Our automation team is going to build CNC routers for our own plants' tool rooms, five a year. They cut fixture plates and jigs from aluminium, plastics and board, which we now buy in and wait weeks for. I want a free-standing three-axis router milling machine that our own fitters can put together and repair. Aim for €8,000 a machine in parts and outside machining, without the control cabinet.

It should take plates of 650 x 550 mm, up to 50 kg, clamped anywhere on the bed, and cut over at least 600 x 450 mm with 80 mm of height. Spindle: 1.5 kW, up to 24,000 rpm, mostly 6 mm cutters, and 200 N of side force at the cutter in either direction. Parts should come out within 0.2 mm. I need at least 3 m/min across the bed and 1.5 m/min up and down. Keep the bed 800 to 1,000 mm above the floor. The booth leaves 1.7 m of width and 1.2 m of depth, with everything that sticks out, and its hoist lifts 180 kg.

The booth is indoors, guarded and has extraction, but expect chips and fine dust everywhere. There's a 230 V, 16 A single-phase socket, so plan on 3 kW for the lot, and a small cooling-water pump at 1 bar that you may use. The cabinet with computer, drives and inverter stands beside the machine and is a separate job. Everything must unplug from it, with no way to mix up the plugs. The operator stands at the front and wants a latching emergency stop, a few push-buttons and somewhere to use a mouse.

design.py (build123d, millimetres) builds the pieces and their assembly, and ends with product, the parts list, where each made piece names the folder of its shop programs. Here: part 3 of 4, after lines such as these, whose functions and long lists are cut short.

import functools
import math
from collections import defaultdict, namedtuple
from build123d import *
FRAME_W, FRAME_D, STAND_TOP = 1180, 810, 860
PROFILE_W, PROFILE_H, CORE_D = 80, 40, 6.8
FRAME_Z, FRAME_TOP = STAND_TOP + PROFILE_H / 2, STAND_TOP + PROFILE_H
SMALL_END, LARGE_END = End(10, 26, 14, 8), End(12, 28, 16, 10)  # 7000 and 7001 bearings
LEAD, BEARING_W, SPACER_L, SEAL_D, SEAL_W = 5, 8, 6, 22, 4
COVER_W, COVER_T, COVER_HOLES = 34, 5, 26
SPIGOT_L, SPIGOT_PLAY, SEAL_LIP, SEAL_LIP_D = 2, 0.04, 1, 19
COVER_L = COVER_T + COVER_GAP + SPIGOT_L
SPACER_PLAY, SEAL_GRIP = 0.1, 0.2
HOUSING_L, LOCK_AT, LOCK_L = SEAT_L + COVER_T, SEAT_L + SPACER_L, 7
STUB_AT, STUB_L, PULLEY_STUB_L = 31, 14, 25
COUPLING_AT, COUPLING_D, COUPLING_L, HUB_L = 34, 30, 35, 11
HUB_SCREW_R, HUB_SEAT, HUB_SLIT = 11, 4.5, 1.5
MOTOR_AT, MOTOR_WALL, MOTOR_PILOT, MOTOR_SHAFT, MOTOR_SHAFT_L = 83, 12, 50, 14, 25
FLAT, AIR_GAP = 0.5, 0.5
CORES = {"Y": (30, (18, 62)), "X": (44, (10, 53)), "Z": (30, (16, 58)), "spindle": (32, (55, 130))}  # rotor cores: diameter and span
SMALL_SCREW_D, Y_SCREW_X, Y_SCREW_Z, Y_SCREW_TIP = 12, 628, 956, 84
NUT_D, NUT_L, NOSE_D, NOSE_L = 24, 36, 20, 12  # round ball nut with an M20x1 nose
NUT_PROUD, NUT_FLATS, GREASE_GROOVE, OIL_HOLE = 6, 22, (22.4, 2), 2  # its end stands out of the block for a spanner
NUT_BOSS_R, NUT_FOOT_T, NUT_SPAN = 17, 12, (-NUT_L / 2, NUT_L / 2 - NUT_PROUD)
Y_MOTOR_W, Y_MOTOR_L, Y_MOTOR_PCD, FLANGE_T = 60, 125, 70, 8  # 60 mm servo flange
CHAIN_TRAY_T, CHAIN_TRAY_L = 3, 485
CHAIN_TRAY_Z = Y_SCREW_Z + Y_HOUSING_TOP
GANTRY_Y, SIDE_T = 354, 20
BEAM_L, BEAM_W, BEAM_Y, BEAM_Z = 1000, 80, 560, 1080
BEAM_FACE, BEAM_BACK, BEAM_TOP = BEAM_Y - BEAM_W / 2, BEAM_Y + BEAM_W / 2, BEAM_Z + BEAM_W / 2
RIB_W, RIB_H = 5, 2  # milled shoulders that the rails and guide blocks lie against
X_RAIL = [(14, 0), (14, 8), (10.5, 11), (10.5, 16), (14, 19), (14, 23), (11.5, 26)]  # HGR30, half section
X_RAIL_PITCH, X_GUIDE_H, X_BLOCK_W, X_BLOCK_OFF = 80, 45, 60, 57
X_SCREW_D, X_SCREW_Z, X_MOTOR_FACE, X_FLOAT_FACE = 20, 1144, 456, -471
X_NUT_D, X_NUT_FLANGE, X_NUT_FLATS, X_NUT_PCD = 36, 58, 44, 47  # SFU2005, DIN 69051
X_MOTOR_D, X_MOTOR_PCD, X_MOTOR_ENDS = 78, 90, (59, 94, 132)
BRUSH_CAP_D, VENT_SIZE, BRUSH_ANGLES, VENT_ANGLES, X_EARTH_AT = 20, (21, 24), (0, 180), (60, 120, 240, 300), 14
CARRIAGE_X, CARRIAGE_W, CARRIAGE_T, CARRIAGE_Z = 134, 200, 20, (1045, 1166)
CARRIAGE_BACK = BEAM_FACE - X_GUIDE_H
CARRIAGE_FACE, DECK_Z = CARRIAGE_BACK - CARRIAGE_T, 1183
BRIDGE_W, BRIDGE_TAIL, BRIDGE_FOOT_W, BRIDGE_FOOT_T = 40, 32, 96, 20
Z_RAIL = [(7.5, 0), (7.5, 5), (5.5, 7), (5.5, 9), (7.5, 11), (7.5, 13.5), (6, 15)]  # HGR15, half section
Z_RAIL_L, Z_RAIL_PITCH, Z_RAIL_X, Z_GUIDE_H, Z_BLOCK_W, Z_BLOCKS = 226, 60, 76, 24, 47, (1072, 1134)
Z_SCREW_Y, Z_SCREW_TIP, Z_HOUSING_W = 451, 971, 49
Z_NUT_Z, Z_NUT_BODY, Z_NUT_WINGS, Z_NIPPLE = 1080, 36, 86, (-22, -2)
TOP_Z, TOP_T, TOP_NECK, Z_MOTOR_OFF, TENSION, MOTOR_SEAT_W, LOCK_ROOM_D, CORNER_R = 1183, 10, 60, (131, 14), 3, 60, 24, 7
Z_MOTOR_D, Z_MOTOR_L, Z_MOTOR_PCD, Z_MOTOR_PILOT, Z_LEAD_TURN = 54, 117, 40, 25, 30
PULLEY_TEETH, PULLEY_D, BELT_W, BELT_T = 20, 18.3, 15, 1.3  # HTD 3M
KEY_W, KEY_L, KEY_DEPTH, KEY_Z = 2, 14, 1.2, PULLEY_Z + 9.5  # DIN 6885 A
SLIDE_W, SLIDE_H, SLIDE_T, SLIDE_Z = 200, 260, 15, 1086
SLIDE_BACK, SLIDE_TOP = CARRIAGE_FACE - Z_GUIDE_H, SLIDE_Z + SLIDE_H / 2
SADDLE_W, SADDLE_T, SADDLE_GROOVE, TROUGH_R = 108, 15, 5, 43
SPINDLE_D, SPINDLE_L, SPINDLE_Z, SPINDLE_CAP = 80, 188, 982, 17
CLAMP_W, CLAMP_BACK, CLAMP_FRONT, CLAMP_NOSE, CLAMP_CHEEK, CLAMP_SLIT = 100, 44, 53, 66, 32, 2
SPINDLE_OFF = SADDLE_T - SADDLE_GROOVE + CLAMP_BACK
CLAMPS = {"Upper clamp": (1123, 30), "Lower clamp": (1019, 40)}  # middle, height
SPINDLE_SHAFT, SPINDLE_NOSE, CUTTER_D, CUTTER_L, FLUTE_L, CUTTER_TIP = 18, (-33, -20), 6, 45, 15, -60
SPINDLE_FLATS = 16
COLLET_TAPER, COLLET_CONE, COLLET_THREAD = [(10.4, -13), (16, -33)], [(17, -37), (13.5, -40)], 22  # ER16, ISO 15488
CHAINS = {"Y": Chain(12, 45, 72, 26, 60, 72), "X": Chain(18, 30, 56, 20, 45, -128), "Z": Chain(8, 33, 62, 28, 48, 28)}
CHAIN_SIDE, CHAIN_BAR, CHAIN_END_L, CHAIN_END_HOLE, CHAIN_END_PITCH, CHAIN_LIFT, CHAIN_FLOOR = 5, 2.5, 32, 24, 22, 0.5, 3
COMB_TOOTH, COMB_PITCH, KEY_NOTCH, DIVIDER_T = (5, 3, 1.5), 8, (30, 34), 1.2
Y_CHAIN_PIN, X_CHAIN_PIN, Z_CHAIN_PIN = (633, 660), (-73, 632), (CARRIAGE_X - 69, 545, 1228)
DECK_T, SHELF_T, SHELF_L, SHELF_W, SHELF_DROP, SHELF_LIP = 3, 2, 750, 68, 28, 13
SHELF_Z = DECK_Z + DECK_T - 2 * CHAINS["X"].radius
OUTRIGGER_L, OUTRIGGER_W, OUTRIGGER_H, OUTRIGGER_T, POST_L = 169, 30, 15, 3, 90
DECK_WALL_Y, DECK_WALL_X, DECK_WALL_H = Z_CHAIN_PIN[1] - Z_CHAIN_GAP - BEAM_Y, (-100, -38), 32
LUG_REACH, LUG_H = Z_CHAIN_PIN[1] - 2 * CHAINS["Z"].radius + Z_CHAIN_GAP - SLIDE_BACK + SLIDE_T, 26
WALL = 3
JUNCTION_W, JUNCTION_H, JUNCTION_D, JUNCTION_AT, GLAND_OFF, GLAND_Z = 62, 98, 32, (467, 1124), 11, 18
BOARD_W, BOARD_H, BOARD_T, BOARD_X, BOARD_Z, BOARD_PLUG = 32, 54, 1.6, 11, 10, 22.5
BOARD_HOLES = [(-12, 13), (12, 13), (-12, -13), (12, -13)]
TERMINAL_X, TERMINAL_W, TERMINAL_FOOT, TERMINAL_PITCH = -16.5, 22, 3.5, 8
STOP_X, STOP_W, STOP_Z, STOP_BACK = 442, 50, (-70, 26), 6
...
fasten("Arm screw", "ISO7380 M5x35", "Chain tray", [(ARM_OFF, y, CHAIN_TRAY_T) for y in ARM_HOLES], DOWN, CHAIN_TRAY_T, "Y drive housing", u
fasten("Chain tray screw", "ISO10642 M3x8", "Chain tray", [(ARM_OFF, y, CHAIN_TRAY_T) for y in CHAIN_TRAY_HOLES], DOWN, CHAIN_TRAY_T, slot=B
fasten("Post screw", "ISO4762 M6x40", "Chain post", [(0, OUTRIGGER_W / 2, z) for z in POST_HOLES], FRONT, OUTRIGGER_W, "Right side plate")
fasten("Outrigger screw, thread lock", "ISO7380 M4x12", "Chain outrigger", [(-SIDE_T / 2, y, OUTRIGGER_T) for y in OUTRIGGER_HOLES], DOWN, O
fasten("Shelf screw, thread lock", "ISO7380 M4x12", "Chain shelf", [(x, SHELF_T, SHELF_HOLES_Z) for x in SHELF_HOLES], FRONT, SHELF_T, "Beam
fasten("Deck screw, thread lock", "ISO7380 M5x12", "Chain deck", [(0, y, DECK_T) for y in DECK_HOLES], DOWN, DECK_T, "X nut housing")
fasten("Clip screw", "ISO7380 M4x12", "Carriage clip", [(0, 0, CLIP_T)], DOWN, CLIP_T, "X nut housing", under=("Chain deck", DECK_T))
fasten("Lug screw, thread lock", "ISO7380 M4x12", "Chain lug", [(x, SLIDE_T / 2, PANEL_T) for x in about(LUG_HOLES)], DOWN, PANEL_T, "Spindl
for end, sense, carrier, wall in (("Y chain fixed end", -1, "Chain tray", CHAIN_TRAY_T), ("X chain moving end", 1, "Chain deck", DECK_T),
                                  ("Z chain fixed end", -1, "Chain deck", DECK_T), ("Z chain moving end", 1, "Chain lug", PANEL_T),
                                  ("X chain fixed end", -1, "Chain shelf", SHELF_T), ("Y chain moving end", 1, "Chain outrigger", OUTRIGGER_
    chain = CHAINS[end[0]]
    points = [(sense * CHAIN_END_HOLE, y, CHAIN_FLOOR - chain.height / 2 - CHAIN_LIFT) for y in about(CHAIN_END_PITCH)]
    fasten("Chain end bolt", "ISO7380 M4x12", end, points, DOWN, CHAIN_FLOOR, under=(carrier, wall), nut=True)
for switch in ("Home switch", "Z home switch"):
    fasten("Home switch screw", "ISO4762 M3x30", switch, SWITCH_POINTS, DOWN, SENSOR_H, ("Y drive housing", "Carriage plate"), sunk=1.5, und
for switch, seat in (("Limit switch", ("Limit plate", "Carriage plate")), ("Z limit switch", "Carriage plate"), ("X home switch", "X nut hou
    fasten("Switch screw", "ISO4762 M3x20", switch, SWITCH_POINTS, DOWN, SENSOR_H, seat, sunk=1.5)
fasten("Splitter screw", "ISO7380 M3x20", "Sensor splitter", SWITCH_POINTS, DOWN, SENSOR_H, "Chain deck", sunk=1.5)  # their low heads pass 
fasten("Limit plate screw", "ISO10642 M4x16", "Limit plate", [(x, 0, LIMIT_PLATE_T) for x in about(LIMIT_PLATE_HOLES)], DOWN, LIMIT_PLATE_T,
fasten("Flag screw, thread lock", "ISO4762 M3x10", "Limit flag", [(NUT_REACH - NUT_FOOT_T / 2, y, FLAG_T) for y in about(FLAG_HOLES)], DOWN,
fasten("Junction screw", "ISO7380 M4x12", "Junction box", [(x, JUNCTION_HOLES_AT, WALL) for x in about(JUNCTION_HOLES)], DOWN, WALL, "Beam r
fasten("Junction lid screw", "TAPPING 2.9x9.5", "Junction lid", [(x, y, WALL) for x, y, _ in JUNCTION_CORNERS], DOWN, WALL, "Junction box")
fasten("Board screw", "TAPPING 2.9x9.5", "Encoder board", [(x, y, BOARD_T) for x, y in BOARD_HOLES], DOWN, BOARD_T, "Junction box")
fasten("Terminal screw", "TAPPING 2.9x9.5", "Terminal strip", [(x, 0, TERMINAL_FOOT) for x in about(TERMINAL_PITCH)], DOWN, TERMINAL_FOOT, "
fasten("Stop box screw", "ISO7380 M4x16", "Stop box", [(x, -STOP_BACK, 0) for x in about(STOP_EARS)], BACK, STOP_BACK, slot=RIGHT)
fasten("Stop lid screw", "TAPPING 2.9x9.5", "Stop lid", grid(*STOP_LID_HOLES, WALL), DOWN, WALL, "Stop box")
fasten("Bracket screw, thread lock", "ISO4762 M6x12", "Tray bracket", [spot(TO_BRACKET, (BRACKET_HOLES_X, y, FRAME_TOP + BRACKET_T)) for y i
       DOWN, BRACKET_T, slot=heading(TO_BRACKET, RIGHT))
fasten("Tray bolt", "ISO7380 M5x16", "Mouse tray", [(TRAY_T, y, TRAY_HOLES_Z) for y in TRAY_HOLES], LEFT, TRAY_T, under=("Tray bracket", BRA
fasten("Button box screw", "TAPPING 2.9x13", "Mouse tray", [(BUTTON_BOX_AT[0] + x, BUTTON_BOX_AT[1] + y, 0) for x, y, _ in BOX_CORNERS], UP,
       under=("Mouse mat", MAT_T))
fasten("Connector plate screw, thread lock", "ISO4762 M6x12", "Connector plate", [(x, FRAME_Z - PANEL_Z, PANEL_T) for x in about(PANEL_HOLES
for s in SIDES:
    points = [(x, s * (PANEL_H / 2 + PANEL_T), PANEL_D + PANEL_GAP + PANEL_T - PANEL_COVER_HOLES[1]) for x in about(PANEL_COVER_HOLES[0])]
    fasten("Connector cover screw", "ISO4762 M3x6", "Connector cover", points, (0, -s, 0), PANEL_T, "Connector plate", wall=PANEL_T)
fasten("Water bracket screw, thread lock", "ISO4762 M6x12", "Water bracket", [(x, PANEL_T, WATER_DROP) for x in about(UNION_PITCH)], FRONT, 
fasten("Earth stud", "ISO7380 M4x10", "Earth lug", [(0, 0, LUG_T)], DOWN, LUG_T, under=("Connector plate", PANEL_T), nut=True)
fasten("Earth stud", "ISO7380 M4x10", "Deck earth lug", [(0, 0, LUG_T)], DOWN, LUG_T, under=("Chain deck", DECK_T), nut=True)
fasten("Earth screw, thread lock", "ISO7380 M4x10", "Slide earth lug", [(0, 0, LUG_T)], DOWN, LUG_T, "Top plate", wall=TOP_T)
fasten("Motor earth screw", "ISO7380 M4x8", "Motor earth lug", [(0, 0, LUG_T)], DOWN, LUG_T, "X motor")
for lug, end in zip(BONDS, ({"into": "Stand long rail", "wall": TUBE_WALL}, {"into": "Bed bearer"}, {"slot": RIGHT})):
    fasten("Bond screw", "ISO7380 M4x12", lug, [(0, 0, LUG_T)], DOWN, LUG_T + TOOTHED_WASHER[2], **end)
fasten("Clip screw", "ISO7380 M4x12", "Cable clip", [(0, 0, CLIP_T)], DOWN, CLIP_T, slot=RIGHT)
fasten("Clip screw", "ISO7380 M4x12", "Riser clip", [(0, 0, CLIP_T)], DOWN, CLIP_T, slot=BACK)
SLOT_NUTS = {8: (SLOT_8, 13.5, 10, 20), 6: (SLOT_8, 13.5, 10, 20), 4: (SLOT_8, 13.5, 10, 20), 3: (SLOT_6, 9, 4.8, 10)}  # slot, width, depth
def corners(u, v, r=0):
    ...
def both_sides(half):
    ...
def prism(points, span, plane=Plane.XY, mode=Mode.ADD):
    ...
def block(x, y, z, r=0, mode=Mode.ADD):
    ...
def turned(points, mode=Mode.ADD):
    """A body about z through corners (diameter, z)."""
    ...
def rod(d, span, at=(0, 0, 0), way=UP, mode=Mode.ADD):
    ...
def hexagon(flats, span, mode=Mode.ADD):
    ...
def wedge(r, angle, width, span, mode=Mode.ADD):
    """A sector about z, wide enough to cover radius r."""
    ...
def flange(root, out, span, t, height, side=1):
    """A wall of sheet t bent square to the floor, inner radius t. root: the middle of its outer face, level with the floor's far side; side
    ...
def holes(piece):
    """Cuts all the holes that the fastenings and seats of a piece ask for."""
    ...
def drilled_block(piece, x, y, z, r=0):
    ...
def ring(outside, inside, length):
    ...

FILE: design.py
def make_x_nut_housing():
    sole = CARRIAGE_BACK - BEAM_Y
    with BuildPart() as part:
        prism(both_sides([(BRIDGE_FOOT_W / 2, sole), (BRIDGE_FOOT_W / 2, sole + BRIDGE_FOOT_T), (BRIDGE_W / 2, sole + BRIDGE_FOOT_T, 12), (BRIDGE_W / 2, BRIDGE_TAIL)]),
              (-X_NUT_FLATS / 2, DECK_Z - X_SCREW_Z))
        holes("X nut housing")
    return part.part


def make_top_plate():
    """The motor slides in slots to tension the belt. The plate lands on the carriage as the slide's lower stop."""
    left, (shoulder, right), (front, back) = -Z_HOUSING_W / 2, *(about(MOTOR_SEAT_W, middle) for middle in Z_MOTOR_OFF)
    with BuildPart() as part:
        prism([(left, front), (right, front), (right, back), (shoulder, back), (TOP_NECK, COVER_W / 2, CORNER_R), (left, COVER_W / 2)], (0, TOP_T))
        with BuildSketch():
            Circle(LOCK_ROOM_D / 2)
            with Locations(Z_MOTOR_OFF):
                SlotCenterToCenter(TENSION, Z_MOTOR_PILOT + 0.4)
            with Locations(*[p[:2] for p in Z_MOTOR_HOLES]):
                SlotCenterToCenter(TENSION, CLEAR[4])
        extrude(amount=TOP_T, mode=CUT)
        holes("Top plate")
    return part.part


def make_z_bearing_block():
    return drilled_block("Z bearing block", about(Z_HOUSING_W), (SLIDE_BACK - Z_SCREW_Y, COVER_W / 2), (-SPIGOT_L, HOUSING_L))


def make_z_nut_block():
    body, wing, seat = Z_NUT_BODY / 2, Z_NUT_WINGS / 2, CARRIAGE_FACE - Z_SCREW_Y
    with BuildPart() as part:
        prism(both_sides([(body, -NUT_BOSS_R), (body, seat - NUT_FOOT_T, CORNER_R), (wing, seat - NUT_FOOT_T), (wing, seat), (body, seat, CORNER_R), (body, NUT_BOSS_R)]), NUT_SPAN)
        holes("Z nut block")
    return part.part


def make_spindle_plate():
    """The left rail lies against a shoulder. The right one follows its blocks, and is tightened from behind at the two ends of travel"""
    with BuildPart() as part:
        block(about(SLIDE_W), (0, SLIDE_T), about(SLIDE_H))
        block(about(RIB_W, Z_RAIL[0][0] + RIB_W / 2 - Z_RAIL_X), (SLIDE_T, SLIDE_T + RIB_H), (-SLIDE_H / 2, Z_RAIL_L - SLIDE_H / 2))
        holes("Spindle plate")
    return part.part


def make_z_stop_lug():
    w, reach, h = Z_STOP_SIZE
    return drilled_block("Z stop lug", about(w), (0, reach), (-h, 0))


def make_spindle_saddle():
    with BuildPart() as part:
        block(about(SADDLE_W), (-SADDLE_T, 0), about(SLIDE_H))
        rod(2 * TROUGH_R, about(SLIDE_H), (0, -SPINDLE_OFF, 0), mode=CUT)
        for z, height in CLAMPS.values():
            block(about(SADDLE_W), (-SADDLE_T, SADDLE_GROOVE - SADDLE_T), about(height + 0.4, z - SLIDE_Z), mode=CUT)
        holes("Spindle saddle")
    return part.part


def spindle_clamp(piece):
    span = about(CLAMPS[piece][1])
    with BuildPart() as part:
        prism(both_sides([(CLAMP_NOSE / 2, -CLAMP_FRONT), (CLAMP_W / 2, -CLAMP_CHEEK), (CLAMP_W / 2, CLAMP_BACK)]), span)
        holes(piece)
        block(about(CLAMP_SLIT), (-CLAMP_FRONT, 0), span, mode=CUT)
    return part.part


def make_upper_clamp():
    return spindle_clamp("Upper clamp")


def make_lower_clamp():
    return spindle_clamp("Lower clamp")


# ---------------------------------------------------------------- Chain carriers and sheet metal


def make_chain_tray():
    with BuildPart() as part:
        block(about(CHAINS["Y"].width), (-CHAIN_TRAY_L, 0), (0, CHAIN_TRAY_T), 2)
        block(about(KEY_NOTCH[0], Y_SCREW_X - Y_CHAIN_PIN[0]), about(2 * KEY_NOTCH[1]), (0, CHAIN_TRAY_T), 3, CUT)  # lets a key reach the coupling
        holes("Chain tray")
    return part.part

def make_chain_post():
    return drilled_block("Chain post", about(SIDE_T), about(OUTRIGGER_W), (-POST_L, 0))


def make_chain_outrigger():
    t = OUTRIGGER_T
    with BuildPart() as part:
        prism([(0, 0), (OUTRIGGER_W, 0), (OUTRIGGER_W, t), (t, t), (t, OUTRIGGER_H), (0, OUTRIGGER_H)], (-OUTRIGGER_L, 0), Plane.YZ)
        holes("Chain outrigger")
    return part.part


# Bent pieces: thickness, the flat floor, and each wall as (root, outward way, span, height, side)
DECK_BEND = DECK_WALL_Y - 2 * DECK_T
PANEL_EDGE, TAB_ROOT = PANEL_H / 2 - PANEL_GAP, PANEL_H / 2 - 2 * PANEL_T
PANEL_END = both_sides([(PANEL_W / 2 - 2 * PANEL_T, PANEL_EDGE), (PANEL_TAB_W / 2 + RELIEF, PANEL_EDGE), (PANEL_TAB_W / 2 + RELIEF, TAB_ROOT - PANEL_T),
                        (PANEL_TAB_W / 2, TAB_ROOT - PANEL_T), (PANEL_TAB_W / 2, TAB_ROOT)])
SHEETS = {
    "Chain shelf": (SHELF_T, corners(about(SHELF_L), (2 * SHELF_T, SHELF_W - 2 * SHELF_T)),
                    [((0, SHELF_W, 0), BACK, SHELF_L, SHELF_LIP + SHELF_T, 1), ((0, 0, SHELF_T), FRONT, SHELF_L, SHELF_DROP, -1)]),
    "Chain deck": (DECK_T, [(DECK_WALL_X[0], -62, 3), (20, -62, 3), (20, -8, 3), (54, -8, 3), (54, 40, 3), (-47, 40, 3), (-47, 100, 3), (-70, 100, 3), (-70, 24, 3),
                            (-32, 24, 3), (-32, DECK_BEND - 4, 2), (DECK_WALL_X[1], DECK_BEND - 4, 2), (DECK_WALL_X[1], DECK_BEND), (DECK_WALL_X[0], DECK_BEND)],
                   [((sum(DECK_WALL_X) / 2, DECK_WALL_Y, 0), BACK, CHAINS["Z"].width, DECK_WALL_H, 1)]),
    "Chain lug": (PANEL_T, corners(about(CHAINS["Z"].width), (0, LUG_REACH - PANEL_T)), [((0, LUG_REACH + PANEL_T, 0), BACK, CHAINS["Z"].width, LUG_H, 1)]),
    "Connector plate": (PANEL_T, [*PANEL_END, *((-x, -y) for x, y in PANEL_END)],
                        [*(((0, s * PANEL_H / 2, 0), (0, s, 0), PANEL_TAB_W, PANEL_TAB_H, 1) for s in SIDES),
                         *(((s * PANEL_W / 2, 0, 0), (s, 0, 0), 2 * PANEL_EDGE, PANEL_D, 1) for s in SIDES)]),
    "Connector cover": (PANEL_T, corners(about(PANEL_W + 2 * PANEL_EAVE), about(PANEL_H - 2 * PANEL_T)),
                        [((0, s * (PANEL_H / 2 + PANEL_T), 0), (0, s, 0), PANEL_W + 2 * PANEL_EAVE, PANEL_D + PANEL_T, 1) for s in SIDES]),
    "Water bracket": (PANEL_T, corners(about(WATER_W), (2 * PANEL_T, WATER_D)), [((0, 0, 0), FRONT, WATER_W, WATER_DROP + 12, 1)]),
    "Tray bracket": (BRACKET_T, corners((-BRACKET_W, -2 * BRACKET_T), BRACKET_Y), [((0, sum(BRACKET_Y) / 2, 0), RIGHT, BRACKET_Y[1] - BRACKET_Y[0], BRACKET_H, 1)]),
    "Mouse tray": (TRAY_T, corners(about(TRAY_W - 4 * TRAY_T, TRAY_W / 2), about(TRAY_D - 4 * TRAY_T, TRAY_D / 2)),
                   [((TRAY_W / 2, 0, 0), FRONT, TRAY_W - 4 * TRAY_T, TRAY_RIM, 1), ((TRAY_W / 2, TRAY_D, 0), BACK, TRAY_W - 4 * TRAY_T, TRAY_RIM, 1),
                    ((TRAY_W, TRAY_D / 2, 0), RIGHT, TRAY_D - 4 * TRAY_T, TRAY_RIM + 4, 1), ((0, TRAY_D / 2, 0), LEFT, TRAY_D - 4 * TRAY_T, TRAY_CHEEK, 1)]),
}


def bent(piece):
    t, floor, walls = SHEETS[piece]
    with BuildPart() as part:
        prism(floor, (0, t))
        for root, out, span, height, side in walls:
            flange(root, out, span, t, height, side)
        holes(piece)
    return part.part


def make_chain_shelf():
    return bent("Chain shelf")


def make_chain_deck():
    return bent("Chain deck")


def make_chain_lug():
    return bent("Chain lug")


def make_connector_plate():
    return bent("Connector plate")


def make_connector_cover():
    return bent("Connector cover")


def make_water_bracket():
    return bent("Water bracket")


def make_mouse_tray():
    return bent("Mouse tray")


def make_tray_bracket():
    return bent("Tray bracket")


def make_mouse_mat():
    return drilled_block("Mouse mat", (MAT_EDGE, TRAY_W - MAT_EDGE), (MAT_EDGE, TRAY_D - MAT_EDGE), (0, MAT_T), 1)


# ---------------------------------------------------------------- Boxes and board


def make_junction_box():
    with BuildPart() as part:
        block(about(JUNCTION_W), about(JUNCTION_H), (0, JUNCTION_D), 4)
        block(about(JUNCTION_W - 2 * WALL), about(JUNCTION_H - 16), (WALL, JUNCTION_D), mode=CUT)
        block(about(JUNCTION_W - 16), about(JUNCTION_H - 2 * WALL), (WALL, JUNCTION_D), mode=CUT)
        for x, y in BOARD_HOLES:
            rod(6.5, (WALL, BOARD_Z), (BOARD_X + x, y, 0))  # bosses of the board
        block(about(TERMINAL_W - 4, TERMINAL_X), about(10), (WALL, BOARD_Z), 2)  # seat of the terminal strip
        holes("Junction box")
    return part.part


def make_junction_lid():
    return drilled_block("Junction lid", about(JUNCTION_W), about(JUNCTION_H), (0, WALL), 4)


def make_encoder_board():
    """RS-422 line driver for the X encoder's long lead"""
    return drilled_block("Encoder board", about(BOARD_W), about(BOARD_H), (0, BOARD_T))


def make_stop_box():
    bottom, top = STOP_Z
    depth = (STOP_Y - STOP_W / 2, -STOP_BACK)
    with BuildPart() as part:
        block(about(STOP_W), depth, STOP_Z, 3)
        block(about(STOP_LID_W + 3), about(STOP_LID_D + 3, STOP_Y), (top - 7, top), 4)
        block(about(STOP_LID_W), (-STOP_BACK, 0), about(24))  # ears on the frame's slot
        block(about(STOP_TAB[0]), (-STOP_BACK, STOP_TAB[1]), (PROFILE_H / 2, PROFILE_H / 2 + STOP_TAB[2]), 4)  # lies on the frame, and takes the blow on the button
        for s in SIDES:
            block(about(2, s * STOP_W / 2), (depth[0] + 8, depth[1] - 14), (bottom + 8, top - 20), mode=CUT)  # sunk panels
        block(about(STOP_W - 2 * WALL), (depth[0] + WALL, depth[1] - WALL), (bottom + WALL, top), 2, CUT)
        with BuildSketch(Plane.XZ.offset(-depth[0])):  # ring of the spare knock-out
            with Locations((0, bottom + 18)):
                Circle(10)
                Circle(9, mode=CUT)
        extrude(amount=-0.8, mode=CUT)
        holes("Stop box")
    return part.part


def make_stop_lid():
    with BuildPart() as part:
        block(about(STOP_LID_W), about(STOP_LID_D), (0, WALL), 3)
        turned([(42, WALL), (47, WALL), (46, WALL + 4), (42, WALL + 4)])  # collar round the mushroom
        holes("Stop lid")
    return part.part


def make_button_box():
    w, d, h = BUTTON_BOX
    with BuildPart() as part:
        block(about(w), about(d), (0, h), 4)
        fillet(part.edges().group_by(Axis.Z)[-1], 1.5)
        block(about(w - 2 * WALL), about(d - 18), (0, h - WALL), mode=CUT)
        block(about(w - 18), about(d - 2 * WALL), (0, h - WALL), mode=CUT)
        holes("Button box")
    return part.part


# ---------------------------------------------------------------- Bought guides and drive parts


def profile_rail(piece, half, length):
    with BuildPart() as part:
        prism(both_sides(half), about(length), Plane.YZ)
        holes(piece)
    return part.part


def raceway(half, length):
    prism(both_sides([(w + 0.05, h + 0.05 * (h == half[-1][1])) for w, h in half]), about(length), Plane.YZ, CUT)


def make_grease_nipple():
    with BuildPart() as part:
        turned([(0, -4.5), (5, -4.5), (5, 3), (4.5, 5.5), (6.5, 7), (4, 10), (0, 10)])
        hexagon(7, (0, 3))
        rod(OIL_HOLE, (-4.5, 10), mode=CUT)  # without its ball
    return part.part


def make_x_guide_block():
    nipple = make_grease_nipple()
    with BuildPart() as part:
        block(about(70), about(X_BLOCK_W), (6, X_GUIDE_H))
        block(about(97.4), about(X_BLOCK_W - 1), (6.5, X_GUIDE_H - 1))
        with Locations(facing((-42, (1 - X_BLOCK_W) / 2, 36), FRONT)):  # under the end cap
            add(nipple)
        raceway(X_RAIL, 100)
        holes("X guide block")
    return part.part


def make_z_guide_block():
    nipple = make_grease_nipple()
    with BuildPart() as part:
        block(about(61.4), about(30), (4.3, Z_GUIDE_H - 0.5))
        block(about(39.4), about(Z_BLOCK_W), (Z_GUIDE_H - Z_BLOCK_FLANGE, Z_GUIDE_H))
        with Locations(facing((-25.5, 15, 16), BACK)):  # on the outer side of the end cap
            add(nipple)
        raceway(Z_RAIL, 70)
        holes("Z guide block")
    return part.part


def pulley_seat(key_at, flat):
    """Keyway, and over the span flat the flat for a set screw."""
    block(about(SMALL_END.stub), (SMALL_END.stub / 2 - FLAT, SMALL_END.stub), flat, mode=CUT)
    with BuildSketch(Plane(Pos(0, 0, key_at) * KEY_SEAT), mode=Mode.PRIVATE) as keyway:
        SlotOverall(KEY_L, KEY_W)
    extrude(keyway.sketch, KEY_W, mode=CUT)


def make_pulley_key():
    with BuildPart() as part:
        with BuildSketch():
            SlotOverall(KEY_L, KEY_W)
        extrude(amount=KEY_W)
    return part.part


def ball_screw(piece, d, length, end, stub=STUB_L, floating=False):
    """The ball track is drawn as a ring to each lead"""
    groove, shoulder = -length - BEARING_W, min(d, end.spacer)
    tip = ([(0, groove - 3), (end.journal, groove - 3), (end.journal, groove - 1.15), (9, groove - 1.15), (9, groove), (end.journal, groove), (end.journal, -length),
            (end.spacer, -length)] if floating else [(0, -length), (d - 3, -length)])
    turns = range(int((length - SPACER_L) / LEAD) - 1, 0, -1)
    track = [p for k in turns for z in [-SPACER_L - k * LEAD] for p in ((d, z - 1.4), (d - 2, z), (d, z + 1.4))]
    with BuildPart() as part:
        turned([*tip, (d, 2 - length), *track, (d, -COVER_L - 1), (shoulder, -COVER_L - 0.5), (shoulder, -SPACER_L),
                (end.journal, -SPACER_L), (end.journal, STUB_AT), (end.stub, STUB_AT),
                (end.stub, STUB_AT + stub - LEAD_IN), (end.stub - 2 * LEAD_IN - 0.2, STUB_AT + stub), (0, STUB_AT + stub)])
        if stub == PULLEY_STUB_L:
            pulley_seat(KEY_Z - TOP_Z + HOUSING_L, (STUB_AT + stub - 6, STUB_AT + stub))
        holes(piece)
    return part.part


def make_round_ball_nut():
    with BuildPart() as part:
        rod(NOSE_D, about(NUT_L))
        rod(NUT_D - 0.04, (NOSE_L - NUT_L / 2, NUT_L / 2))
        for s in SIDES:
            block(about(NUT_D), about(4, s * (NUT_FLATS / 2 + 2)), (NUT_SPAN[1], NUT_L / 2), mode=CUT)
        turned(corners((GREASE_GROOVE[0], NUT_D), about(GREASE_GROOVE[1], NUT_SET_AT)), CUT)  # leads grease to the oil hole, wherever that comes to lie
        rod(OIL_HOLE - 0.4, (0, NUT_D), (0, 0, NUT_SET_AT), RIGHT, CUT)
        rod(SMALL_SCREW_D + 0.1, about(NUT_L), mode=CUT)
    return part.part


def make_x_ball_nut():
    nipple = make_grease_nipple()
    with BuildPart() as part:
        rod(X_NUT_FLANGE, (-10, 0))
        block(about(X_NUT_FLANGE + 2), about(X_NUT_FLATS), (-10, 0), mode=Mode.INTERSECT)
        rod(X_NUT_D - 0.04, (0, BRIDGE_W))
        with Locations(Rot(0, 0, 22.5) * facing((X_NUT_FLANGE / 2 - 0.5, 0, -5), RIGHT)):  # between two screws of the flange
            add(nipple)
        rod(X_SCREW_D + 0.1, (-10, BRIDGE_W), mode=CUT)
        holes("X ball nut")
    return part.part


def outer_ring(end):
    """With its balls and shields, which stand back from the faces."""
    race, land, w = end.journal + 5.2, end.bearing - 5, BEARING_W
    with BuildPart() as part:
        turned([(race, 0.5), (land, 0.5), (land, 0), (end.bearing, 0), (end.bearing, w), (land, w), (land, w - 0.5), (race, w - 0.5)])
    return part.part


def inner_ring(end):
    return ring(end.journal + 5.1, end.journal, BEARING_W)


def shaft_seal(end):
    rim, lip = SEAL_D + SEAL_GRIP, end.spacer - 2 * SEAL_GRIP
    with BuildPart() as part:
        turned([(end.spacer + 1.5, 0), (rim, 0), (rim, SEAL_W), (SEAL_D - 2, SEAL_W), (SEAL_D - 2, 1.2), (end.spacer + 2.4, 1.2), (end.spacer + 1.4, 3), (lip, 3), (lip, 2.4)])
    return part.part


def hex_nut(m, flats, height):
    with BuildPart() as part:
        hexagon(flats, (0, height))
        rod(m, (0, height), mode=CUT)
    return part.part


def make_retaining_clip():
    with BuildPart() as part:
        rod(18.5, (0, 1.1))
        rod(9, (0, 1.1), mode=CUT)
        block((0, 10), about(7.6), (0, 1.1), mode=CUT)
    return part.part


def coupling_hub(piece, bore):
    jaws = (HUB_L, COUPLING_L - HUB_L - 1)
    with BuildPart() as part:
        rod(COUPLING_D, (0, jaws[1]))
        rod(COUPLING_D / 2, jaws, mode=CUT)
        for angle in (135, 315):
            wedge(COUPLING_D / 2, angle, 130, jaws, CUT)
        rod(bore, (0, HUB_L), mode=CUT)
        block(about(HUB_SLIT), (0, COUPLING_D), (0, HUB_L), mode=CUT)
        holes(piece)
    return part.part


def make_coupling_spider():
    span = (0, COUPLING_L - 2 * HUB_L)
    with BuildPart() as part:
        rod(COUPLING_D - 0.6, span)
        with BuildSketch() as gaps:
            with PolarLocations(0, 4, 45):
                Polygon((0, 0), *(p[:2] for p in circle(2 * COUPLING_D, 0, (-25, 25))), align=None)
            Circle(COUPLING_D / 4 - 0.2, mode=CUT)
        extrude(gaps.sketch, span[1], mode=CUT)
        rod(7, span, mode=CUT)
    return part.part


def make_pulley():
    top = BELT_W + 2
    with BuildPart() as part:
        with BuildSketch(Plane.XY.offset(1)):
            Circle(PULLEY_D / 2)
            with PolarLocations(PULLEY_D / 2 - 0.3, PULLEY_TEETH):
                Circle(0.95, mode=CUT)
        extrude(amount=top - 1)
        rod(23, (0, 1))
        rod(23, (top, top + 1))
        rod(15, (top, top + 6))
        rod(SMALL_END.stub, (0, top + 6), mode=CUT)
        block(about(KEY_W), (-SMALL_END.stub / 2 - 1, 0), (0, top + 6), mode=CUT)
        holes("Pulley")
    return part.part


def make_belt():
    """The back of the belt, without its teeth"""
    middle = Vector(Z_MOTOR_OFF) / 2
    with BuildPart() as part:
        with BuildSketch():
            SlotCenterPoint(middle, Z_MOTOR_OFF, PULLEY_D + 2 * BELT_T)
            SlotCenterPoint(middle, Z_MOTOR_OFF, PULLEY_D, mode=CUT)
        extrude(amount=BELT_W)
    return part.part


def rotor_room(motor):
    d, (start, end) = CORES[motor]
    rod(d + 2 * AIR_GAP, (start - 2, end + 2), mode=CUT)


def rotor(motor, d, out, inside):
    with BuildPart() as part:
        rod(d, (-out, inside))
        rod(*CORES[motor])
        chamfer(part.edges().sort_by(Axis.Z)[0], 0.4)
        if motor == "Z":
            pulley_seat(TOP_Z - KEY_Z, (-out, 6 - out))
    return part.part


def make_y_motor():
    with BuildPart() as part:
        block(about(Y_MOTOR_W), about(Y_MOTOR_W), (0, Y_MOTOR_L), 3)
        for x, y, _ in grid(Y_MOTOR_W, Y_MOTOR_W):
            block(about(22, x), about(22, y), (FLANGE_T, Y_MOTOR_L), 5, CUT)
        rod(MOTOR_PILOT - 0.04, (-3, 0))
        for z in (70, 105):
            rod(14, (0, 10), (0, -Y_MOTOR_W / 2, z), FRONT)  # power and encoder sockets
        rod(MOTOR_SHAFT + 0.1, (-3, 91), mode=CUT)
        rotor_room("Y")
        holes("Y motor")
    return part.part


def rating_plate(d, angle, width, span):
    """A thin plate round a motor's case, over width degrees."""
    with BuildSketch(Plane.XZ.rotated((0, 0, angle - width / 2)), mode=Mode.PRIVATE) as section:
        Polygon(*corners((d / 2 - 1, d / 2 + 0.4), span), align=None)
    revolve(section.sketch, Axis.Z, width)


def make_x_motor():
    with BuildPart() as part:
        block(about(X_MOTOR_D + 1), about(X_MOTOR_D + 1), (0, FLANGE_T), 6)
        rod(X_MOTOR_D, (0, X_MOTOR_ENDS[0]))
        rod(10, (0, (X_MOTOR_D + 1) / 2), (0, 0, X_EARTH_AT), BACK)  # seat of the earth lug
        rating_plate(X_MOTOR_D, 122, 36, (20, 57))
        rod(MOTOR_PILOT - 0.04, (-3, 0))
        rod(MOTOR_SHAFT + 0.1, (-3, X_MOTOR_ENDS[0]), mode=CUT)
        rotor_room("X")
        holes("X motor")
    return part.part


def make_x_motor_brush_ring():
    with BuildPart() as part:
        rod(X_MOTOR_D - 1, X_MOTOR_ENDS[:2])
        for angle in BRUSH_ANGLES:
            with Locations(Rot(0, 0, angle) * BRUSH_SEAT):
                Cylinder(BRUSH_CAP_D / 2, 5, align=BASE, mode=CUT)
        for angle in VENT_ANGLES:
            prism(corners(*map(about, VENT_SIZE), 5), (0, 5), Plane(Rot(0, 0, angle) * BRUSH_SEAT), CUT)
        rod(10, (0, X_MOTOR_D / 2 + 3), (0, 0, BRUSH_AT), BACK)  # grommet of the power lead
        rod(MOTOR_SHAFT + 0.1, X_MOTOR_ENDS[:2], mode=CUT)
    return part.part


def make_x_motor_brush_cap():
    with BuildPart() as part:
        turned([(0, 0), (BRUSH_CAP_D, 0), (BRUSH_CAP_D, 4.5, 1), (0, 4.5)])
        block(about(12), about(1.5), (3.5, 4.5), mode=CUT)
    return part.part


def make_x_motor_vent_cover():
    with BuildPart() as part:
        block(*map(about, VENT_SIZE), (0, 4), 5)
        chamfer(part.edges().group_by(Axis.Z)[-1], 1)
    return part.part


def make_x_motor_encoder():
    start, end = X_MOTOR_ENDS[1:]
    with BuildPart() as part:
        turned([(0, start), (X_MOTOR_D - 1, start), (X_MOTOR_D - 8, end, 3), (0, end)])
        with BuildSketch(Plane.XY.offset(start + 3)):
            with PolarLocations(X_MOTOR_D / 2, 20, 9):
                Rectangle(18, 5)
        extrude(amount=end - start, mode=CUT)  # cooling fins
        rod(9, (0, X_MOTOR_D / 2 + 2), (0, 0, end - 12), BACK)
    return part.part


def make_z_motor():
    d = Z_MOTOR_D
    with BuildPart() as part:
        turned([(0, 8), (d + 1, 8), (d + 1, 16), (d - 1, 17), (d - 1, 27), (d + 2, 27), (d + 2, 30), (d - 1, 30), (d - 1, 84), (d - 4, 86), (d - 4, Z_MOTOR_L, 4), (0, Z_MOTOR_L)])
        rod(7, about(d + 4), (0, 0, 12), RIGHT)  # heads of the case's screws
        rod(14, about(d + 1), (0, 0, 100), heading(Rot(0, 0, Z_LEAD_TURN), FRONT))  # brush caps
        rating_plate(d - 1, 205, 40, (33, 82))
        for z in (94, 108):
            rod(10, (0, d / 2), (0, 0, z), heading(Rot(0, 0, Z_LEAD_TURN), LEFT))  # grommets of the leads
        rod(SMALL_END.stub + 0.1, (8, 81), mode=CUT)
        rotor_room("Z")
    return part.part


def make_z_motor_end_shield():
    with BuildPart() as part:
        rod(Z_MOTOR_D, (0, 8))
        rod(Z_MOTOR_PILOT, (-2, 0))
        rod(SMALL_END.stub + 0.1, (-2, 8), mode=CUT)
        holes("Z motor end shield")
    return part.part


def revolved(points):
    with BuildPart() as part:
        turned(points)
    return part.part


def make_buffer():
    return revolved([(0, -8), (4, -8), (4, 0), (BUFFER_D, 0), (BUFFER_D, BUFFER_L, 1), (0, BUFFER_L)])


def make_home_switch():
    return drilled_block("Home switch", about(SENSOR_L), about(SENSOR_W), (0, SENSOR_H), 1)


# ---------------------------------------------------------------- Bought spindle


def make_spindle_body():
    with BuildPart() as part:
        rod(SPINDLE_D, (SPINDLE_CAP, SPINDLE_L - SPINDLE_CAP))
        rod(SPINDLE_SHAFT + 0.1, (0, SPINDLE_L), mode=CUT)
        rotor_room("spindle")
    return part.part


def make_spindle_nose_cover():
    bore = SPINDLE_SHAFT + 0.1
    return revolved([(bore, 0), (SPINDLE_D - 6, 0), (SPINDLE_D - 0.4, 3), (SPINDLE_D - 0.4, SPINDLE_CAP), (bore, SPINDLE_CAP)])


def make_spindle_top_cover():
    return revolved([(0, SPINDLE_L - SPINDLE_CAP), (SPINDLE_D, SPINDLE_L - SPINDLE_CAP), (SPINDLE_D, SPINDLE_L, 2), (0, SPINDLE_L)])


def make_hose_fitting():
    with BuildPart() as part:
        hexagon(12, (0, 5))
        rod(10, (5, 20))
        hexagon(12, (8, 16))
        rod(HOSE_BORE, (0, 20), mode=CUT)
    return part.part


def make_spindle_plug():
    return revolved([(0, 0), (22, 0), (22, 4), (18, 4), (18, 10), (21, 10), (21, 20), (17, 20), (17, 36), (13, 42), (13, 48), (0, 48)])


def make_spindle_rotor():
    with BuildPart() as part:
        rod(SPINDLE_SHAFT, (SPINDLE_NOSE[1], SPINDLE_L - SPINDLE_CAP - 1))
        rod(COLLET_THREAD, SPINDLE_NOSE)
        rod(*CORES["spindle"])
        for s in SIDES:
            block(about(4, s * (SPINDLE_FLATS / 2 + 2)), about(SPINDLE_SHAFT), (-14, -5), mode=CUT)  # for the second spanner
        turned([(0, -8), (COLLET_TAPER[0][0], -8), *COLLET_TAPER, (0, SPINDLE_NOSE[0])], CUT)
    return part.part


def make_collet():
    back, front = COLLET_TAPER[0][1], COLLET_CONE[1][1]
    with BuildPart() as part:
        turned([(CUTTER_D, back), *COLLET_TAPER, (14, -33.5), (14, -35.5), (17, -36), *COLLET_CONE, (CUTTER_D, front)])
        for angle, z in ((0, front + 5), (60, front - 5)):  # slits from each end in turn
            with Locations((0, 0, z)), PolarLocations(6, 3, angle):
                Box(8, 0.5, back - front, align=BASE, mode=CUT)
    return part.part


def make_collet_nut():
    with BuildPart() as part:
        turned([*COLLET_CONE, (20, -40), (27.5, -36), (27.5, -22), (25.5, -21), (COLLET_THREAD, -21), (COLLET_THREAD, -35), (17.2, -35)])
        hexagon(25, (-40, -21), Mode.INTERSECT)
    return part.part


def make_cutter():
    with BuildPart() as part:
        with BuildSketch(mode=Mode.PRIVATE) as flutes:
            Circle(CUTTER_D / 2 - 0.02)
            with PolarLocations(CUTTER_D / 2, 2, 90):
                Circle(CUTTER_D / 3, mode=CUT)
        add(Solid.extrude_linear_with_rotation(flutes.face(), (0, 0, 0), (0, 0, FLUTE_L), 160))
        rod(CUTTER_D, (FLUTE_L, CUTTER_L))
        turned([(0, 0), (CUTTER_D + 1, 0), (0, 0.5)], CUT)  # end relief
    return part.part


# ---------------------------------------------------------------- Bought drag chains


def chain_sides(chain, span, eye=None, pin=None):
    """Side plates over span, stepped at each joint: an outer cheek with an eye, an inner cheek with a pin."""
    r, outer = chain.height / 2, chain.width / 2
    inner, middle = outer - CHAIN_SIDE, outer - CHAIN_SIDE / 2
    for s in SIDES:
        block(span, sorted((s * inner, s * outer)), (-r, r))
        if eye is not None:
            block((eye, span[0]), sorted((s * (middle + 0.1), s * outer)), (-r, r))
            rod(2 * r, (middle + 0.1, outer), (eye, 0, 0), (0, s, 0))
            rod(8.2, (middle, outer), (eye, 0, 0), (0, s, 0), CUT)
        if pin is not None:
            block((span[1], pin), sorted((s * inner, s * middle)), (-r, r))
            rod(2 * r, (inner, middle), (pin, 0, 0), (0, s, 0))
            rod(8, (inner, outer), (pin, 0, 0), (0, s, 0))


def chain_link(axis):
    chain = CHAINS[axis]
    r, room = chain.height / 2, chain.width - 2 * CHAIN_SIDE
    span = (r + 0.5, chain.pitch - r - 0.5)
    with BuildPart() as part:
        chain_sides(chain, span, eye=0, pin=chain.pitch)
        block(span, about(room), (-r, CHAIN_BAR - r))
        block(span, about(room), (r - CHAIN_BAR, r))
        if axis != "Y":
            with BuildSketch(Plane.XZ):  # a lip round the pin shuts the gap to the next link
                Circle(r - CHAIN_BAR - 0.2)
                Circle(r - CHAIN_BAR - 1.2, mode=CUT)
                Polygon((0, 0), (-r, -0.8 * r), (-r, -r), (r / 2, -r), align=None, mode=Mode.INTERSECT)
                Polygon(*corners((1, 3), (-r, CHAIN_BAR + 1 - r)), align=None)
            extrude(amount=room / 2 - 0.3, both=True)
            for _, edge in list(chain_lanes(axis).values())[:-1]:
                block(span, (edge, edge + DIVIDER_T), (-r, r))  # each lead has its own lane
            block((1, chain.pitch - 1), about(room - 0.6), (-r, CHAIN_BAR - r))  # closed on the outside of the bend
    return part.part


def chain_end(axis, moving):
    """An open bracket, on the closed chains too"""
    chain = CHAINS[axis]
    r = chain.height / 2
    span = (r + 0.5, CHAIN_END_L) if moving else (-CHAIN_END_L, -r - 0.5)
    with BuildPart() as part:
        chain_sides(chain, span, **{"eye" if moving else "pin": 0})
        block(span, about(chain.width), (-r - CHAIN_LIFT, CHAIN_FLOOR - r - CHAIN_LIFT))
        with Locations(((CHAIN_END_L + COMB_TOOTH[0] / 2) * (1 if moving else -1), 0, CHAIN_FLOOR - r - CHAIN_LIFT - COMB_TOOTH[2] / 2)):
            with GridLocations(0, COMB_PITCH, 1, (chain.width - 2 * CHAIN_SIDE) // COMB_PITCH + 1):
                Box(*COMB_TOOTH)  # comb to which the cables are tied
        holes(f"{axis} chain {'moving' if moving else 'fixed'} end")
    return part.part


# ---------------------------------------------------------------- Bought controls, connectors and fasteners


def gland(m, flats, cap, height, bore):
    with BuildPart() as part:
        turned([(0, -8), (m, -8), (m, 5.5), (cap, 5.5), (cap, height - 5), (m, height), (0, height)])
        hexagon(flats, (0, 3.5))
        rod(bore, (-8, height), mode=CUT)
    return part.part


def make_terminal_strip():
    with BuildPart() as part:
        block(about(TERMINAL_W), about(TERMINAL_W), (0, 15), 1)
        for x in about(TERMINAL_PITCH):
            rod(6, (TERMINAL_FOOT, 15), (x, 0, 0), mode=CUT)
        holes("Terminal strip")
    return part.part


def make_stop_button():
    return revolved([(0, -14), (22, -14), (22, 0), (30, 0), (30, 4), (36, 4), (36, 24), (39, 27), (39, 34, 3), (20, 36), (0, 36)])


def make_stop_contact_block():
    with BuildPart() as part:
        rod(30, (-18, 0))
        block(about(30), about(36), (-50, -18), 2)
        rod(22, (-16, 0), mode=CUT)
    return part.part


def make_button_body():
    return revolved([(0, -15), (10, -15), (10, -8), (12, -8), (12, 0), (16, 0), (15, 5), (8, 5), (8, 3), (10, 3), (10, 2), (0, 2)])


def make_button_cap():
    return revolved([(0, 2), (10, 2), (10, 3), (8, 3), (8, 6), (11, 6), (10, 12, 2), (0, 12)])


def make_lamp():
    with BuildPart() as part:
        turned([(0, -1), (LAMP_D + 1, -1), (LAMP_D + 1, 0), (LAMP_D, 0), (LAMP_D, 7.6, 2.3), (0, 7.6)])
        for x in about(2.5):
            rod(0.6, (-4, -1), (x, 0, 0))
    return part.part


def make_lead_tie():
    d = PORTS["buttons 1"].d
    with BuildPart() as part:
        with BuildSketch():
            SlotCenterToCenter(TIE_PITCH, d + 2.4)
            with Locations((0, -d / 2 - 2)):
                Rectangle(5, 4)
            SlotCenterToCenter(TIE_PITCH, d, mode=CUT)
        extrude(amount=1.8, both=True)
    return part.part


def make_lead_grommet():
    return revolved([(5, 1.2), (9, 1.2, 0.6), (9, 0), (GROMMET_HOLE, 0), (GROMMET_HOLE, -WALL), (8, -WALL), (6.5, -WALL - 1.5), (5, -WALL - 1.5)])


def mouse_section(z, size):
    """The mouse's outline at height z: an egg, broadest under the fingers, drawn in toward the palm as it rises."""
    with BuildSketch(Plane.XY.offset(z), mode=Mode.PRIVATE) as sketch:
        with BuildLine():
            Spline(*[(size * MOUSE_W * x * (1 + 0.12 * y + 0.7 * y * y), size * MOUSE_L * y - 12 * (1 - size)) for x, y, _ in circle(1, 0, range(0, 360, 30))], periodic=True)
        make_face()
    return sketch.sketch


def make_mouse_base():
    with BuildPart() as part:
        loft([mouse_section(0, 0.95), mouse_section(10, 1)])
    return part.part


def make_mouse_shell():
    with BuildPart() as part:
        loft([mouse_section(z, size) for z, size in ((10, 0.97), (18, 0.9), (25, 0.74), (30, 0.5), (33, 0.16))])
        block(about(12), about(30, 30), (14, 34), 5, CUT)
    return part.part


def make_mouse_wheel():
    with BuildPart() as part:
        block(about(12), about(30, 30), (14, 20), 5)
        rod(18, about(7), (0, 28, 23.5), RIGHT)
    return part.part


def make_mouse_plug():
    with BuildPart() as part:
        block(about(16), (0, 30), (0, 8), 2)
        block(about(12), (30, 42), about(4.5, 4))  # USB type A
    return part.part


def panel_connector(piece):
    """Its pins stand in the mouth, and are dead with the plug out. Pins and key are not drawn"""
    m = INLETS[piece].thread
    return revolved([(0, -INLET_STUB), (m, -INLET_STUB), (m, 0), (m + 4, 0), (m + 4, 4), (m - 3, 4), (m - 3, 18), (m - 7, 18), (m - 7, 6), (0, 6)])


def panel_nut(connector):
    return hex_nut(INLETS[connector].thread, INLETS[connector].flats, 4)


def make_bulkhead_union():
    return revolved([(HOSE_BORE, -20), (14, -20), (14, -10), (16, -10), (16, 0), (19, 0), (19, 6), (14, 6), (14, 30), (HOSE_BORE, 30)])


def make_earth_lug():
    with BuildPart() as part:
        block((-4.5, 10), about(9), (0, LUG_T), 4)
        rod(4.5, (8, 16), (0, 0, 2.5), RIGHT)
        holes("Earth lug")
    return part.part


def make_cable_clip():
    loop = (0, CLIP_DROP, CLIP_BORE / 2 + CLIP_T)
    with BuildPart() as part:
        block(about(12), (-6, CLIP_DROP), (0, CLIP_T))
        rod(CLIP_BORE + 2 * CLIP_T, about(12), loop, RIGHT)
        rod(CLIP_BORE, about(12), loop, RIGHT, CUT)
        holes("Cable clip")
    return part.part


def slot_nut(m):
    slot, width, depth, length = SLOT_NUTS[m]
    nose, sole = slot.mouth / 2 - 0.2, slot.floor / 2 + (slot.depth - depth) / 2
    with BuildPart() as part:
        prism(both_sides([(sole, -depth), (width / 2, -(slot.lip + depth) / 2), (width / 2, -slot.lip), (nose, -slot.lip), (nose, -1)]), about(length), Plane.YZ)
        rod(m, (-depth, 0), mode=CUT)
    return part.part


CAP_HEADS = {3: (5.5, 2.5), 4: (7, 3), 5: (8.5, 4), 6: (10, 5), 8: (13, 6)}  # ISO 4762: head, key
BUTTON_HEADS = {3: (5.7, 2), 4: (7.6, 2.5), 5: (9.5, 3), 8: (14, 5)}  # ISO 7380


@functools.cache
def standard_screw(size):
    standard, sizes = size.split()
    m, length = (float(v) for v in sizes.lstrip("M").split("x"))
    shank = [(0, -length), (0.8 * m, -length), (m, 0.1 * m - length)]
    with BuildPart() as part:
        if standard == "ISO4762":
            head, key = CAP_HEADS[m]
            turned([*shank, (m, 0), (head, 0), (head, 0.9 * m), (0.9 * head, m), (0, m)])
            hexagon(key, (0.45 * m, m), CUT)
        elif standard == "ISO7380":
            head, key = BUTTON_HEADS[m]
            turned([*shank, (m, 0), (head, 0), (head, 0.1 * m), (0.85 * head, 0.32 * m), (0.5 * head, 0.55 * m), (0, 0.55 * m)])
            hexagon(key, (0.2 * m, m), CUT)
        elif standard == "ISO10642":
            turned([*shank, (m, -0.62 * m), (2.24 * m, 0), (0, 0)])
            hexagon(2 * m / 3, (-0.5 * m, 0), CUT)
        elif standard == "ISO4026":
            turned([*shank, (m, 0), (0, 0)])
            hexagon(m / 2, (-0.4 * m, 0), CUT)
        elif standard == "ISO2338":
            turned([(0, 0), (0.8 * m, 0), (m, 0.1 * m), (m, length - 0.1 * m), (0.8 * m, length), (0, length)])
        elif standard == "ISO4017":
            turned([*shank, (m, 0), (0, 0)])
            hexagon(1.5 * m, (0, 0.625 * m))
        else:
            turned([(0, -length), (0.6, -length), (m, 2.3 - length), (m, 0), (5.5, 0), (5.5, 1.4), (3.6, 2.4), (0, 2.4)])
            block(about(3), about(0.7), (1.2, 2.4), mode=CUT)
            block(about(0.7), about(3), (1.2, 2.4), mode=CUT)
    return part.part

def placed(name, piece=None):
    """The copies of a piece; a standard screw or pin needs no shape."""
    piece = piece or standard_screw(PIECES[name]["bought"])
    return [place * piece for place in AT[name]]


# ---------------------------------------------------------------- Cables and hoses


def lane(axis, lead):
    return sum(chain_lanes(axis)[lead]) / 2


def through_chain(axis, lead):
    """Points along a drag chain from its fixed end."""
    chain, place, (fixed, moving), off = CHAINS[axis], CHAIN_PLACE[axis], CHAIN_ENDS[axis], lane(axis, lead)
    links = [[body, spot(link, (chain.pitch / 2, off, 0)), heading(link, RIGHT)] for body, link in zip(LINKS[axis], AT[f"{axis} chain link"])]
    out = 4 if axis == "Z" else CHAIN_END_L
    return [[fixed, spot(place, (-CHAIN_END_L, off, 0)), heading(place, RIGHT)], *links,
            [moving, spot(place, (chain.ahead - out, off, 2 * chain.radius)), heading(place, LEFT)]]


def run(body, *points):
    return [[body, at, way] for at, way in points]


def on(place, point, way):
    return spot(place, point), heading(place, way)


def contact(inlet, lead):
    """Where a lead leaves the back of its inlet; the earth contact lies at the top."""
    leads = ["earth", *(name for name, port in PORTS.items() if port.inlet == inlet)]
    point, = circle(0.75 * INLETS[inlet].thread - 4, -INLET_STUB, [360 * leads.index(lead) / len(leads)])
    return on(AT[inlet][0], point, DOWN)


def from_port(lead):
    """From its inlet out through its gland: across the box, or in a half turn back to the left wall."""
    start, mouth = contact(PORTS[lead].inlet, lead), on(PORT[lead], (0, 0, -INLET_STUB), UP)
    across = Vector(mouth[0]) - Vector(start[0])
    turn = [(tuple(Vector(start[0]) + across / 2 + Vector(RIGHT) * across.length / 2), tuple(across.normalized()))]
    return run("frame", start, *(turn if PORTS[lead].wall < 0 else []), mouth, on(PORT[lead], (0, 0, 26), UP))


def in_clip(place, off, way):
    return on(place, (0, CLIP_DROP + off[0], CLIP_BORE / 2 + CLIP_T + off[1]), way)


def to_gantry(lead):
    """From the box up through a riser clip, or from a water union; over the right Y motor, and through the Y chain."""
    if lead in HOSES:
        x, y, _ = spot(AT["Bulkhead union"][HOSES.index(lead)])
        start = run("frame", on(AT["Bulkhead union"][HOSES.index(lead)], (0, 0, 30), UP), ((x, y, FRAME_TOP + 30), UP))
    else:
        k, n = divmod(("X motor", "Z motor", "spindle", "X encoder", "carriage homes", "Z encoder").index(lead), 3)
        (x, y, z), up = in_clip(AT["Riser clip"][k], circle(7.4, 0, (180, 60, 300))[n], RIGHT)
        start = [*from_port(lead), *run("frame", ((x - 60, y + 8, z - 52 - 24 * k - 8 * n), (1, -0.1, 0.1)), ((x, y, z - 8), up), ((x, y, z + 8), up),
                                        ((WATER_X, FRAME_D + 20, 968 - 20 * k - 6.5 * n), (1, 0.25, 0.6 + 0.35 * k)))]
    return [*start, *run("frame", ((Y_CHAIN_PIN[0] + lane("Y", lead), FRAME_D - 30, CHAIN_TRAY_Z + 20), FRONT)), *through_chain("Y", lead)]


def to_carriage(lead):
    """On from the Y chain, behind the junction box, along the shelf and through the X chain, to hang under the deck."""
    y, x = X_CHAIN_PIN[1] - lane("X", lead), X_CHAIN_PIN[0] - CHAINS["X"].ahead + CHAIN_END_L
    return [*to_gantry(lead), *run("gantry", ((550, y + 62, 1060 + lane("X", lead) / 2), LEFT), ((260, y, SHELF_Z + 8), LEFT)), *through_chain("X", lead),
            *run("carriage", ((x + 27, y, 1170), DOWN))]


def to_spindle(lead):
    x, y = Z_CHAIN_PIN[0] - lane("Z", lead), X_CHAIN_PIN[1] - lane("X", lead)
    return [*to_carriage(lead), *run("carriage", (((x + CARRIAGE_X) / 2 - 12, y - 13, 1143), (x - CARRIAGE_X, -42, 0)), ((x, y - 52, 1164), (0, -1, 0.4))), *through_chain("Z", lead),
            *run("slide", ((x + 5, SLIDE_BACK - 10, SLIDE_TOP + 10), (0.4, -1, 0)))]


def to_z_motor(lead, z, side):
    """On from the X chain through the clip on the deck, and in a free bow behind the motor, which rises and falls with the slide."""
    y, clip = X_CHAIN_PIN[1] - lane("X", lead), in_clip(AT["Carriage clip"][0], (side, 0), RIGHT)
    grommet = Z_MOTOR_PLACE * Rot(0, 0, Z_LEAD_TURN) * Pos(-Z_MOTOR_D / 2, 0, z)
    return [*to_carriage(lead),
            *run("carriage", ((CARRIAGE_X + 4, y, 1147), RIGHT), ((clip[0][0], y, 1170), UP), ((clip[0][0], y - 25, clip[0][2]), FRONT), clip,
                 ((CARRIAGE_X + 62, 508 + side, 1190), (1, 0, -0.3))),
            *run("slide", ((Z_MOTOR_XY[0] + 30, 503 + side, 1152 + 2 * side), (1, -0.6, -0.3)), on(grommet, (side - 25, 0, -23), UP), on(grommet, (0, 0, 0), RIGHT))]


def to_junction(lead, x, end):
    y, z = BEAM_BACK + GLAND_Z, JUNCTION_AT[1] - JUNCTION_H / 2
    return [*to_gantry(lead), *run("gantry", ((590 + lane("Y", lead), 660, 1075), (-1, 0, -1)), ((x + 35, y + 8, z - 52), LEFT), ((x, y, z - 22), UP), ((x, y, z + 8), UP), (end, UP))]


def across_back(lead, off):
    """From the box to its side of the frame, through the clips on the rear member."""
    side = PORTS[lead].wall
    clips = [place * Pos(side * x, 0, 0) for place in AT["Cable clip"] if side * place.position.X > 0 for x in about(16)]
    return [*from_port(lead), *run("frame", *(in_clip(place, off, (side, 0, 0)) for place in clips))]


def into_y_motor(k, z):
    """Out from the frame, clear of risers and hoses, and up into a socket under the motor."""
    socket, up = on(Y_MOTORS[k], (0, -Y_MOTOR_W / 2 - 10, z), BACK)
    return run("frame", *([((WATER_X - 30, socket[1] - z / 4, 855), (1, 0.2, 0))] if k else []), (socket, up))


def tail(place, off=0):
    return on(place, (-SENSOR_L / 2, off, SENSOR_H / 2), RIGHT)


def from_splitter(off):
    """Out of the splitter's front, and down ahead of the beam."""
    (x, y, z), way = on(AT["Sensor splitter"][0], (SENSOR_L / 2, off, SENSOR_H / 2), RIGHT)
    return run("carriage", ((x, y, z), way), ((x, BEAM_FACE - 8, z - 28), DOWN))


def under_carriage(off):
    """On under the nut housing, and down between the X blocks."""
    x, y = CARRIAGE_X - 3, CARRIAGE_BACK + 14 - off
    return [*from_splitter(off), *run("carriage", ((x + 18, y + 6, 1116), (-1, -0.4, 0)), ((x, y, 1100), DOWN), ((x, y, 1055), DOWN))]


def over_floor(lead, x, *points):
    """Down from the box, and along the floor to the front."""
    spread = -PORTS[lead].height
    return [*from_port(lead), *run("frame", ((130 + spread, FRAME_D + x / 6 - 50, 560), DOWN), ((x - 200, FRAME_D + x / 6 + spread / 4, 5), RIGHT),
                                   ((x, FRAME_D - 10, 5), FRONT), ((x, 40, 5), FRONT), *points)]


def at_lug(place, way=RIGHT):
    return on(place, (16, 0, 2.5), way)
